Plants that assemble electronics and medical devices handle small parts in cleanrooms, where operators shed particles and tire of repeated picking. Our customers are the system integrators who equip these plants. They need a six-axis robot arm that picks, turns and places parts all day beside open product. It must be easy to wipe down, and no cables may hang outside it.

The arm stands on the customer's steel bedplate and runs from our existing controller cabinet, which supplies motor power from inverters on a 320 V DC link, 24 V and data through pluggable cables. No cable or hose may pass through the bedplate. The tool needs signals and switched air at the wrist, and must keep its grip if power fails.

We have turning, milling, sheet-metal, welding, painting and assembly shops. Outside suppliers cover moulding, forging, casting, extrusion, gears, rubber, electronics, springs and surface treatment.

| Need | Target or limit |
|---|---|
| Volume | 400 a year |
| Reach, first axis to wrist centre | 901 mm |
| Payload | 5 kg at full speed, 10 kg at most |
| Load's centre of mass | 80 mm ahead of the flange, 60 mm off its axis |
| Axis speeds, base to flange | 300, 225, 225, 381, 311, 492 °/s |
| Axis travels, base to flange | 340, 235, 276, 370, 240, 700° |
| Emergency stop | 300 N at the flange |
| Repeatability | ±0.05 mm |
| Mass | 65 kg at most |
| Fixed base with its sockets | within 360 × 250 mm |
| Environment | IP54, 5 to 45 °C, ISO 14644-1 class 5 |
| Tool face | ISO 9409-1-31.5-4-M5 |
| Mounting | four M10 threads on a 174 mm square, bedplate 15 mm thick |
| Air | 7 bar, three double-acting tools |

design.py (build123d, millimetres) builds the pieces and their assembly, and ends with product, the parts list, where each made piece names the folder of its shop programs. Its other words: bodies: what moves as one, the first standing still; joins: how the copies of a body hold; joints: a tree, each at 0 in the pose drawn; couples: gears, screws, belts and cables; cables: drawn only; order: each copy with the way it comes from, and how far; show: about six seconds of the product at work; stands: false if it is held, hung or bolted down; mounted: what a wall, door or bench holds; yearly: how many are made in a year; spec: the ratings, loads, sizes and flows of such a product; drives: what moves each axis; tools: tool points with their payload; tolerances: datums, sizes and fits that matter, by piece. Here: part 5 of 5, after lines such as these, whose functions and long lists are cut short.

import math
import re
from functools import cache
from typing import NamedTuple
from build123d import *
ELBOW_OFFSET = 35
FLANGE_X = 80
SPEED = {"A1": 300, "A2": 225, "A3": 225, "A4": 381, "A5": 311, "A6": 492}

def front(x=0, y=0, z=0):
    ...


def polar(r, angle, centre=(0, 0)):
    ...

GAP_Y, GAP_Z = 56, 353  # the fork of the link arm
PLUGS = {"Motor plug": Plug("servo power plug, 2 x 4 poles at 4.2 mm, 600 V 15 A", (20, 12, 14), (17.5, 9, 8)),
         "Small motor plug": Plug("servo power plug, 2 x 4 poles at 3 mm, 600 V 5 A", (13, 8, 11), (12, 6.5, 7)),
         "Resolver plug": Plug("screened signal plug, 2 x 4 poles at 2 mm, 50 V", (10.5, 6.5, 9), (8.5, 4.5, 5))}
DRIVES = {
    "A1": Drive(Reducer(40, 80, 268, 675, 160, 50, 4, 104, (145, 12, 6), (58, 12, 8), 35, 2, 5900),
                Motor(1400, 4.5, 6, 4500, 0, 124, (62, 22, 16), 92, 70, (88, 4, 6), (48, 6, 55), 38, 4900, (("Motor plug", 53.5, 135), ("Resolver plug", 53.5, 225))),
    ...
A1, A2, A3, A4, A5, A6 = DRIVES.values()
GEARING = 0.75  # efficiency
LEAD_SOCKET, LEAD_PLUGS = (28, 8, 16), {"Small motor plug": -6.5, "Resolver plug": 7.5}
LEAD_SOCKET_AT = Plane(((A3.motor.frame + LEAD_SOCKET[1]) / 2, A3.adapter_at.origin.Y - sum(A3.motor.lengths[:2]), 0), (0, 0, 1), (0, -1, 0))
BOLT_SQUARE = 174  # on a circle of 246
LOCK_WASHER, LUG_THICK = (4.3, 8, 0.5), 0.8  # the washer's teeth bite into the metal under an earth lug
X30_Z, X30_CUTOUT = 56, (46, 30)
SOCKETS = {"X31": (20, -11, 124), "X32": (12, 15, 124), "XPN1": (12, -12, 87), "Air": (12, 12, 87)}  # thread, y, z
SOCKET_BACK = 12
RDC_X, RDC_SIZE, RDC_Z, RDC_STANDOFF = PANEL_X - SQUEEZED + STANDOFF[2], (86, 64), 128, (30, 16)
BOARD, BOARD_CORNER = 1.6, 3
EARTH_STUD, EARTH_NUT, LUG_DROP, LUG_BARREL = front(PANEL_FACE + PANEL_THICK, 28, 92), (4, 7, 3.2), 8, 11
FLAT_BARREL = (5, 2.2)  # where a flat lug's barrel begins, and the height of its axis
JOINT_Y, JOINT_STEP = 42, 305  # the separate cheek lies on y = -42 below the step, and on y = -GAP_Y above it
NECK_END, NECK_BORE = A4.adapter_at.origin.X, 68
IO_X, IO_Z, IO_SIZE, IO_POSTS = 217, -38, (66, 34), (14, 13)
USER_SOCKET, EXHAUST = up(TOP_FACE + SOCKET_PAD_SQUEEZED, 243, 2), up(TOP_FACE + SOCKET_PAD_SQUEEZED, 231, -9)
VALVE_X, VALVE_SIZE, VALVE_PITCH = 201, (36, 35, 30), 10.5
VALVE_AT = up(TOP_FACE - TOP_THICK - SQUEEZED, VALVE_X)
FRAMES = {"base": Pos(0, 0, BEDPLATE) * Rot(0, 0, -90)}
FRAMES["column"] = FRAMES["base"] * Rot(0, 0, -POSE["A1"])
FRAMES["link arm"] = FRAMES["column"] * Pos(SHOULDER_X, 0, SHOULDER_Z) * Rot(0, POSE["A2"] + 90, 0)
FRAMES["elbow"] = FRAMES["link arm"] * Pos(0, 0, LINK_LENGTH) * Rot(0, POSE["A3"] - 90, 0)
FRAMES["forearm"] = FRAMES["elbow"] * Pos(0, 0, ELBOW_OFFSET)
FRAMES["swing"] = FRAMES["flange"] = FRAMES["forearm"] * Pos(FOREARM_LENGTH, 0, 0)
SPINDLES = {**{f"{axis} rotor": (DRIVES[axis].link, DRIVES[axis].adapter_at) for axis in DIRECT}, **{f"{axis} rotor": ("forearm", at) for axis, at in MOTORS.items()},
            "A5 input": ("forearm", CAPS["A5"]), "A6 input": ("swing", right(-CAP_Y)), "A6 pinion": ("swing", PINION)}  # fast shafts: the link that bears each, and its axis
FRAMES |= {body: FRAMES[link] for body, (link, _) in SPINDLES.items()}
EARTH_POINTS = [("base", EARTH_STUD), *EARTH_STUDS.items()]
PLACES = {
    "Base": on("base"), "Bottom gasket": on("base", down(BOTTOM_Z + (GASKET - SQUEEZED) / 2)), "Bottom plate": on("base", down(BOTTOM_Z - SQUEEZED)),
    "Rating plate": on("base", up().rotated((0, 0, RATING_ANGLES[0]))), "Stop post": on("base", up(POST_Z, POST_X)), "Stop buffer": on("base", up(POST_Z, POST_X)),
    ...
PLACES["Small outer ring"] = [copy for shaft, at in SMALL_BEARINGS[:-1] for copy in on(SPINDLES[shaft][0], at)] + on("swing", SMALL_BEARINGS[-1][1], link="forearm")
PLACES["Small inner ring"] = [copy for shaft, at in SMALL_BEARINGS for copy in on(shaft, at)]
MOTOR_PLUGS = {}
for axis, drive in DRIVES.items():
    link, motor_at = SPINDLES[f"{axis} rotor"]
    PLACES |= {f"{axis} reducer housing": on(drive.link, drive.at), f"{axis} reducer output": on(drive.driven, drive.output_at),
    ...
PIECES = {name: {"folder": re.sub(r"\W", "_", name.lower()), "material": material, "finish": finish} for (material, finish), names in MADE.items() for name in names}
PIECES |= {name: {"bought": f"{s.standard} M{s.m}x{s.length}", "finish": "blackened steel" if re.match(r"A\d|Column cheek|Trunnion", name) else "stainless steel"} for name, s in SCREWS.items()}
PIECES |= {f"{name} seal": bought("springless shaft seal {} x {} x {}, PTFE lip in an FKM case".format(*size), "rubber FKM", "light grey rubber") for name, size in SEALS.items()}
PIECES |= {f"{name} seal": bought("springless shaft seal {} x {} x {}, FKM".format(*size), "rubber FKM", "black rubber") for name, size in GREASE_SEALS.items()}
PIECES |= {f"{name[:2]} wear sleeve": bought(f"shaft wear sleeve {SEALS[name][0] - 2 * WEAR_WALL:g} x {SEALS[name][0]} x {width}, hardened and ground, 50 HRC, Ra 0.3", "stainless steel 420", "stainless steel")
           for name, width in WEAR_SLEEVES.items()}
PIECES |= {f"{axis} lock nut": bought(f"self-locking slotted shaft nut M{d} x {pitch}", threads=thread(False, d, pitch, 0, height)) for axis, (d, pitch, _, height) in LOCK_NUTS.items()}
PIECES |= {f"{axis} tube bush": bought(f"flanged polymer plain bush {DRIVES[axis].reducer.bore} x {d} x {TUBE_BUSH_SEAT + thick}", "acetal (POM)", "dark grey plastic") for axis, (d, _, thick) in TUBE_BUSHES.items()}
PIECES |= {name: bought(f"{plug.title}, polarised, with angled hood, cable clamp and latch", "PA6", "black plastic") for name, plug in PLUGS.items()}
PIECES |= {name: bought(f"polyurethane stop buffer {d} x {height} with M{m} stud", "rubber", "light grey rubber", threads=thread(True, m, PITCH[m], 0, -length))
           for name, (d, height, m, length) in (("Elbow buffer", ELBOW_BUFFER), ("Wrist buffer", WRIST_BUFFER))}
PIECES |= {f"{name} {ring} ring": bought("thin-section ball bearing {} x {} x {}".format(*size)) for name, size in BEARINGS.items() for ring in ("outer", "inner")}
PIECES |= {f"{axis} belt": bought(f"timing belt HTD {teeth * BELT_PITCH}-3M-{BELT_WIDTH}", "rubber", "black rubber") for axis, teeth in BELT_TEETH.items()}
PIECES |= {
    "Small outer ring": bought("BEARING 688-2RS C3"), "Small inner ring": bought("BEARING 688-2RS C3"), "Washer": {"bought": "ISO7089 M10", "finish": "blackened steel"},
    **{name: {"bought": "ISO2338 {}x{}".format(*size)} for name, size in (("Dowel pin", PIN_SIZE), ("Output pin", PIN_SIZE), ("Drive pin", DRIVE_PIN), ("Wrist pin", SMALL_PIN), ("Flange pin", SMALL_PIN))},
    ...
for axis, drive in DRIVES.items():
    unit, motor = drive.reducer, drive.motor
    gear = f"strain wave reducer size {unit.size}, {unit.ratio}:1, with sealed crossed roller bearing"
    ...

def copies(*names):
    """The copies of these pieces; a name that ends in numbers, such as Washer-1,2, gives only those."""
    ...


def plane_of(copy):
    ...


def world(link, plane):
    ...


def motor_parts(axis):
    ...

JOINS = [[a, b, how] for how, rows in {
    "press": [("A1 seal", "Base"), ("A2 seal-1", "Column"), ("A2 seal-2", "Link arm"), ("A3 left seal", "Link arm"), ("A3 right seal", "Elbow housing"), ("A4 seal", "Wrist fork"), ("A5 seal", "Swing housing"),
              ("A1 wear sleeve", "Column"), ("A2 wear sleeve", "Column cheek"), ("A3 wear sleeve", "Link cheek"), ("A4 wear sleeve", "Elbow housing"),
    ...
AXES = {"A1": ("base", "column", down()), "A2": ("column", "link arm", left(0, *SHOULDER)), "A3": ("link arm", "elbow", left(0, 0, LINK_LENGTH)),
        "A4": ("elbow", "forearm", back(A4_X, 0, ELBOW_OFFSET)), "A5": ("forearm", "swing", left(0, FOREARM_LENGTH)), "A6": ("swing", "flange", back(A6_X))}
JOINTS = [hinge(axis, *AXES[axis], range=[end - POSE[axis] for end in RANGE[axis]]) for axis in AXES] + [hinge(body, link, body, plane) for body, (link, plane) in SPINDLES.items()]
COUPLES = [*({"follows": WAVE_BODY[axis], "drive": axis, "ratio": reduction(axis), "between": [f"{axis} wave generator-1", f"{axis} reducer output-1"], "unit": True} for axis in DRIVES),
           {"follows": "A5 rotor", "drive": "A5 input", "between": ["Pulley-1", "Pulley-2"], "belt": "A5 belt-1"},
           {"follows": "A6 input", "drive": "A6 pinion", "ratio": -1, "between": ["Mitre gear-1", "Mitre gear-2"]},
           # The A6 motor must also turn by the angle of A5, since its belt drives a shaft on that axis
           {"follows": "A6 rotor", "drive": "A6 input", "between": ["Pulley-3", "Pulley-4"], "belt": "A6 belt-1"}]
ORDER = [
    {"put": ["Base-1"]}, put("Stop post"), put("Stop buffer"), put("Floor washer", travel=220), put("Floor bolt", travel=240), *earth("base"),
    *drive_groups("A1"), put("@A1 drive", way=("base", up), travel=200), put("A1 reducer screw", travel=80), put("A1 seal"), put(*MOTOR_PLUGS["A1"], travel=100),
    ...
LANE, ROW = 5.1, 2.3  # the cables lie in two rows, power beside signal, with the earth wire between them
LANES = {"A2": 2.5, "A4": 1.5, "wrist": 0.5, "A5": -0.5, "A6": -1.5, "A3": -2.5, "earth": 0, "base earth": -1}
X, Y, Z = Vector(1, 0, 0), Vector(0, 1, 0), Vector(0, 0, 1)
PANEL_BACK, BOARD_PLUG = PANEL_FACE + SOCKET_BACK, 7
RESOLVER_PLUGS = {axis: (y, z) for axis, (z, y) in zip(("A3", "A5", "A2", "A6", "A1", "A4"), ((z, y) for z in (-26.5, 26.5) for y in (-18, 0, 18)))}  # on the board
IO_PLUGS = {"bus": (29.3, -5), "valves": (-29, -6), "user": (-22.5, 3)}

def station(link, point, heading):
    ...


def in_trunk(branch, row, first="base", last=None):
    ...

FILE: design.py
LEADS = {  # from the trunk to a motor's power (0) or resolver plug: points and headings, and how the lead enters the plug
    ("A1", 0): ([], X - Y), ("A1", 1): ([], X + Y),
    ("A2", 0): ([((29, -83, 18), 2 * Z - X), ((3, -83, 36), -X)], -2 * X - Z), ("A2", 1): ([((28, -87, 13), 2 * Z - X), ((6, -87, 27), Y / 3 - X)], Y / 3 - 2 * X - Z),
    ("A3", 0): ([((-20, -89, -22), 5 * Z - 4 * X), ((-29, -86, 3), Z), ((-6, -80, 29), 4 * X + Y)], 3 * X + Y - 2 * Z),
    # the A3 resolver's lead makes a bow toward the front, so that it is slack at both ends of that axis
    ("A3", 1): ([((31, -86, -30), 4 * Z + Y), ((7, -96, -5), -X), ((-15, -89, -16), 3 * Y - 4 * X - Z), ((-28, -74, -5), 2 * Z + Y)], X + Y / 2 + 2 * Z),
    ("A4", 0): ([((6, -91, 42), X), ((31, -88, 18), X / 3 + Y / 4 - Z)], Y - Z), ("A4", 1): ([((4, -88, 40), X)], Y - Z),
    **{("A5", k): ([((272, -19, side * 29), 3 * X - Y + side * Z), ((308, -31, side * 37), X)], -side * Z) for k, side in enumerate((1, -1))}}


def to_motor(axis, k):
    """From the trunk to the hood of a motor's plug."""
    link, copy, (lead, heading) = SPINDLES[f"{axis} rotor"][0], MOTOR_PLUGS[axis][k], LEADS.get((axis, k), ([], X))
    socket, size, way = plane_of(copy), PLUGS[copy.rsplit("-", 1)[0]].hood, Vector(station(link, (0, 0, 0), heading)[2])
    reach = min(side / 2 / max(abs(way.dot(along)), 0.01) for side, along in zip(size, (socket.x_dir, socket.y_dir, socket.z_dir)))
    return [*(station(link, *s) for s in lead), [link, list(socket.offset(size[2] / 2).origin - way * reach), list(way)]]


def cable(d, colour, *through):
    return {"d": d, "finish": f"{colour} rubber", "through": list(through)}


def io_plug(name, heading):
    return station("forearm", (IO_X + IO_PLUGS[name][0], IO_PLUGS[name][1], IO_Z + BOARD + BOARD_PLUG), heading)


def lug(k, way):
    """The mouth of an earth lug's barrel, heading out of it (1) or into it (-1)."""
    link, stud = EARTH_POINTS[k]
    if link == "forearm":
        return station(link, stud.from_local_coords((0, -FLAT_BARREL[0] - LUG_DROP, LOCK_WASHER[2] + FLAT_BARREL[1])), -way * stud.y_dir)
    return station(link, stud.from_local_coords((0, -LUG_DROP, LOCK_WASHER[2] + LUG_BARREL)), way * stud.z_dir)


EARTH_RUNS = [  # the way to each lug from the one before
    [station("base", (PANEL_BACK, 19, X30_Z + 5), X), station("base", (PANEL_BACK + 15, 23.5, X30_Z + 18), 2 * Z + Y)],
    [station("base", (-100, 12, 86), 5 * X - Y + Z)],
    [station("base", (-86, -2, 64), -Z), *in_trunk("base earth", 0, last="column tie"), station("column", (17, -85, 328), X - Y / 2), station("column", (33, -93, 308), X / 3 - Z)],
    [station("column", (27, -93, 291), -X), station("column", (4, -85, 298), 2 * Z - X + Y), *in_trunk("earth", 0, "column tie", "A2 tie")],
    [station("link arm", (21, -28, 60), Z), *in_trunk("earth", 0, "waist", "A3 tie")],
    [station("elbow", (5, -17, 43), X), *in_trunk("earth", 0, "A4 in", "wrist tie"), station("forearm", (270, -17, 24), 3 * X - Y + Z), station("forearm", (316, -24, 27), X), station("forearm", (342, -39, 19), X - Y)]]
VALVE_FOOT, VALVE_FRONT, UNDER_PLATE = VALVE_AT.origin.Z - VALVE_SIZE[2], VALVE_X + VALVE_SIZE[0] / 2, (0, 0, -SOCKET_BACK)
CABLES = [
    *(cable(5 if axis < "A4" else 4, "orange", station("base", (PANEL_BACK, LANES.get(axis, -3.5) * LANE, X30_Z), X), *in_trunk(axis, -1), *to_motor(axis, 0)) for axis in DRIVES),
    *(cable(3.5, "green", station("base", (RDC_X + BOARD + BOARD_PLUG, y, RDC_Z + z), X), *[station("base", (-118, y, RDC_Z + z - 32), -Z)] * (z > 0), *in_trunk(axis, 1), *to_motor(axis, 1)) for axis, (y, z) in RESOLVER_PLUGS.items()),
    *(cable(d, colour, station("elbow", (NECK_END - sum(A4.motor.lengths[:2]), *polar(28, angle, (0, ELBOW_OFFSET))), -X), station("elbow", LEAD_SOCKET_AT.from_local_coords((x, 0, -LEAD_SOCKET[2])), -Y))
      for d, colour, angle, x in zip((4, 3.5), ("orange", "green"), (270, 240), LEAD_PLUGS.values())),  # the A4 motor's flying leads
    *(cable(2.5, "#b4c828", *[lug(k - 1, 1)] * (k > 0), *run, lug(k, -1)) for k, run in enumerate(EARTH_RUNS)),
    *(cable(4, "grey", station("base", (PANEL_BACK, *SOCKETS[name][1:]), X), station("base", (RDC_X - BOARD_PLUG, *SOCKETS[name][1:]), X)) for name in ("X31", "X32")),
    cable(3.5, "grey", station("base", (PANEL_BACK, *SOCKETS["XPN1"][1:]), X), *in_trunk("wrist", 1), station("forearm", (243, -5, -7), X - Z), io_plug("bus", -Z)),
    cable(4, "blue", station("base", (PANEL_BACK, *SOCKETS["Air"][1:]), X), *in_trunk("wrist", -1), station("forearm", (250, -5, 21), Z), station("forearm", (231, -3, 39), -X), station("forearm", (VALVE_FRONT, -3, 39), -X)),
    cable(4, "grey", io_plug("valves", Z), station("forearm", (189, -12, -4), Z), station("forearm", (190, -12, VALVE_FOOT), Z)),
    cable(4, "grey", io_plug("user", Z), station("forearm", (208, 13, -2), X + Z), station("forearm", (235, 9, 21), X + Z), station("forearm", USER_SOCKET.origin + UNDER_PLATE, Z)),
    cable(3, "blue", station("forearm", (VALVE_FRONT, EXHAUST.origin.Y, VALVE_FOOT + 6), 3 * X + Z), station("forearm", EXHAUST.origin + UNDER_PLATE, Z)),
]


def joint_torques(drive):
    """The reducer's limits."""
    rated = round(drive.motor.torque * drive.reducer.ratio * GEARING)
    return {"rated": min(drive.reducer.rated, rated), "peak": min(drive.reducer.peak, 3 * rated)}


# The link cheek seats on two levels: in each piece one set-up finishes both, and their step is gauged.
LINK_FACES = [[-14, -JOINT_Y, 225], [-14, -GAP_Y, 345]]
TOLERANCES = {name: {"datums": LINK_FACES[:1], "features": [{"at": at, "place": 0.02} for at in LINK_FACES]} for name in ("Link arm", "Link cheek")}
TOOL = world("flange", front(FLANGE_X))
product = {
    "name": "Cleanroom six-axis robot, 10 kg, 901 mm reach",
    "yearly": 400,
    "pieces": PIECES,
    "bodies": {body: [f"{name}-{k}" for name, rows in PLACES.items() for k, (carrier, _) in enumerate(rows, 1) if carrier == body] for body in FRAMES},
    "joins": JOINS,
    "joints": JOINTS,
    "couples": COUPLES,
    "drives": [{"joint": axis, "by": [motor_parts(axis)[0], motor_parts(axis)[3]], **joint_torques(drive), "speed": SPEED[axis], "brake": True, **({"with": "A5"} if axis == "A6" else {})}
               for axis, drive in DRIVES.items()],
    "tools": [{"on": "Flange-1", "at": list(TOOL.origin), "payload_kg": 10}],  # the most that it may carry; at full speed it is rated for 5
    "cables": CABLES,
    "tolerances": TOLERANCES,
    "order": ORDER,
    "show": [{"move": {"A1": -40, "A2": 64, "A3": -15, "A5": 60}, "seconds": 1.3}, {"move": {"A2": 78, "A3": -22, "A5": 52, "A6": 90}, "seconds": 0.6},
             {"move": {"A1": 50, "A2": 35, "A3": -45, "A4": 180, "A5": 40, "A6": -120}, "seconds": 1.3}, {"move": {"A1": 140, "A2": 72, "A3": -20, "A4": 0, "A5": 56, "A6": 270}, "seconds": 1.4},
             {"move": {axis: 0 for axis in AXES}, "seconds": 1.4}],
    "stands": False,
    "mounted": copies("Base", "Floor bolt"),
    "spec": {"grams": 52000, "ip": 54, "mates": [["Flange-1", "PCD 31.5"], ["Base-1", f"holes {BOLT_SQUARE}"]],
             "loads": [{"on": "Flange-1", "newtons": 300, "way": [0, 0, -1], "at": list(TOOL.origin)}],  # the payload in an emergency stop, at 3 g
             "flows": [{"of": "air", "bar": 7, "in": list(a.origin), "out": list(b.origin), "bore": 2}
                       for a, b in ((plane_of("Air inlet-1"), plane_of("Port plug-1").offset(-5)), (plane_of("Port plug-4").offset(-5), plane_of("Exhaust filter-1")))]},
}
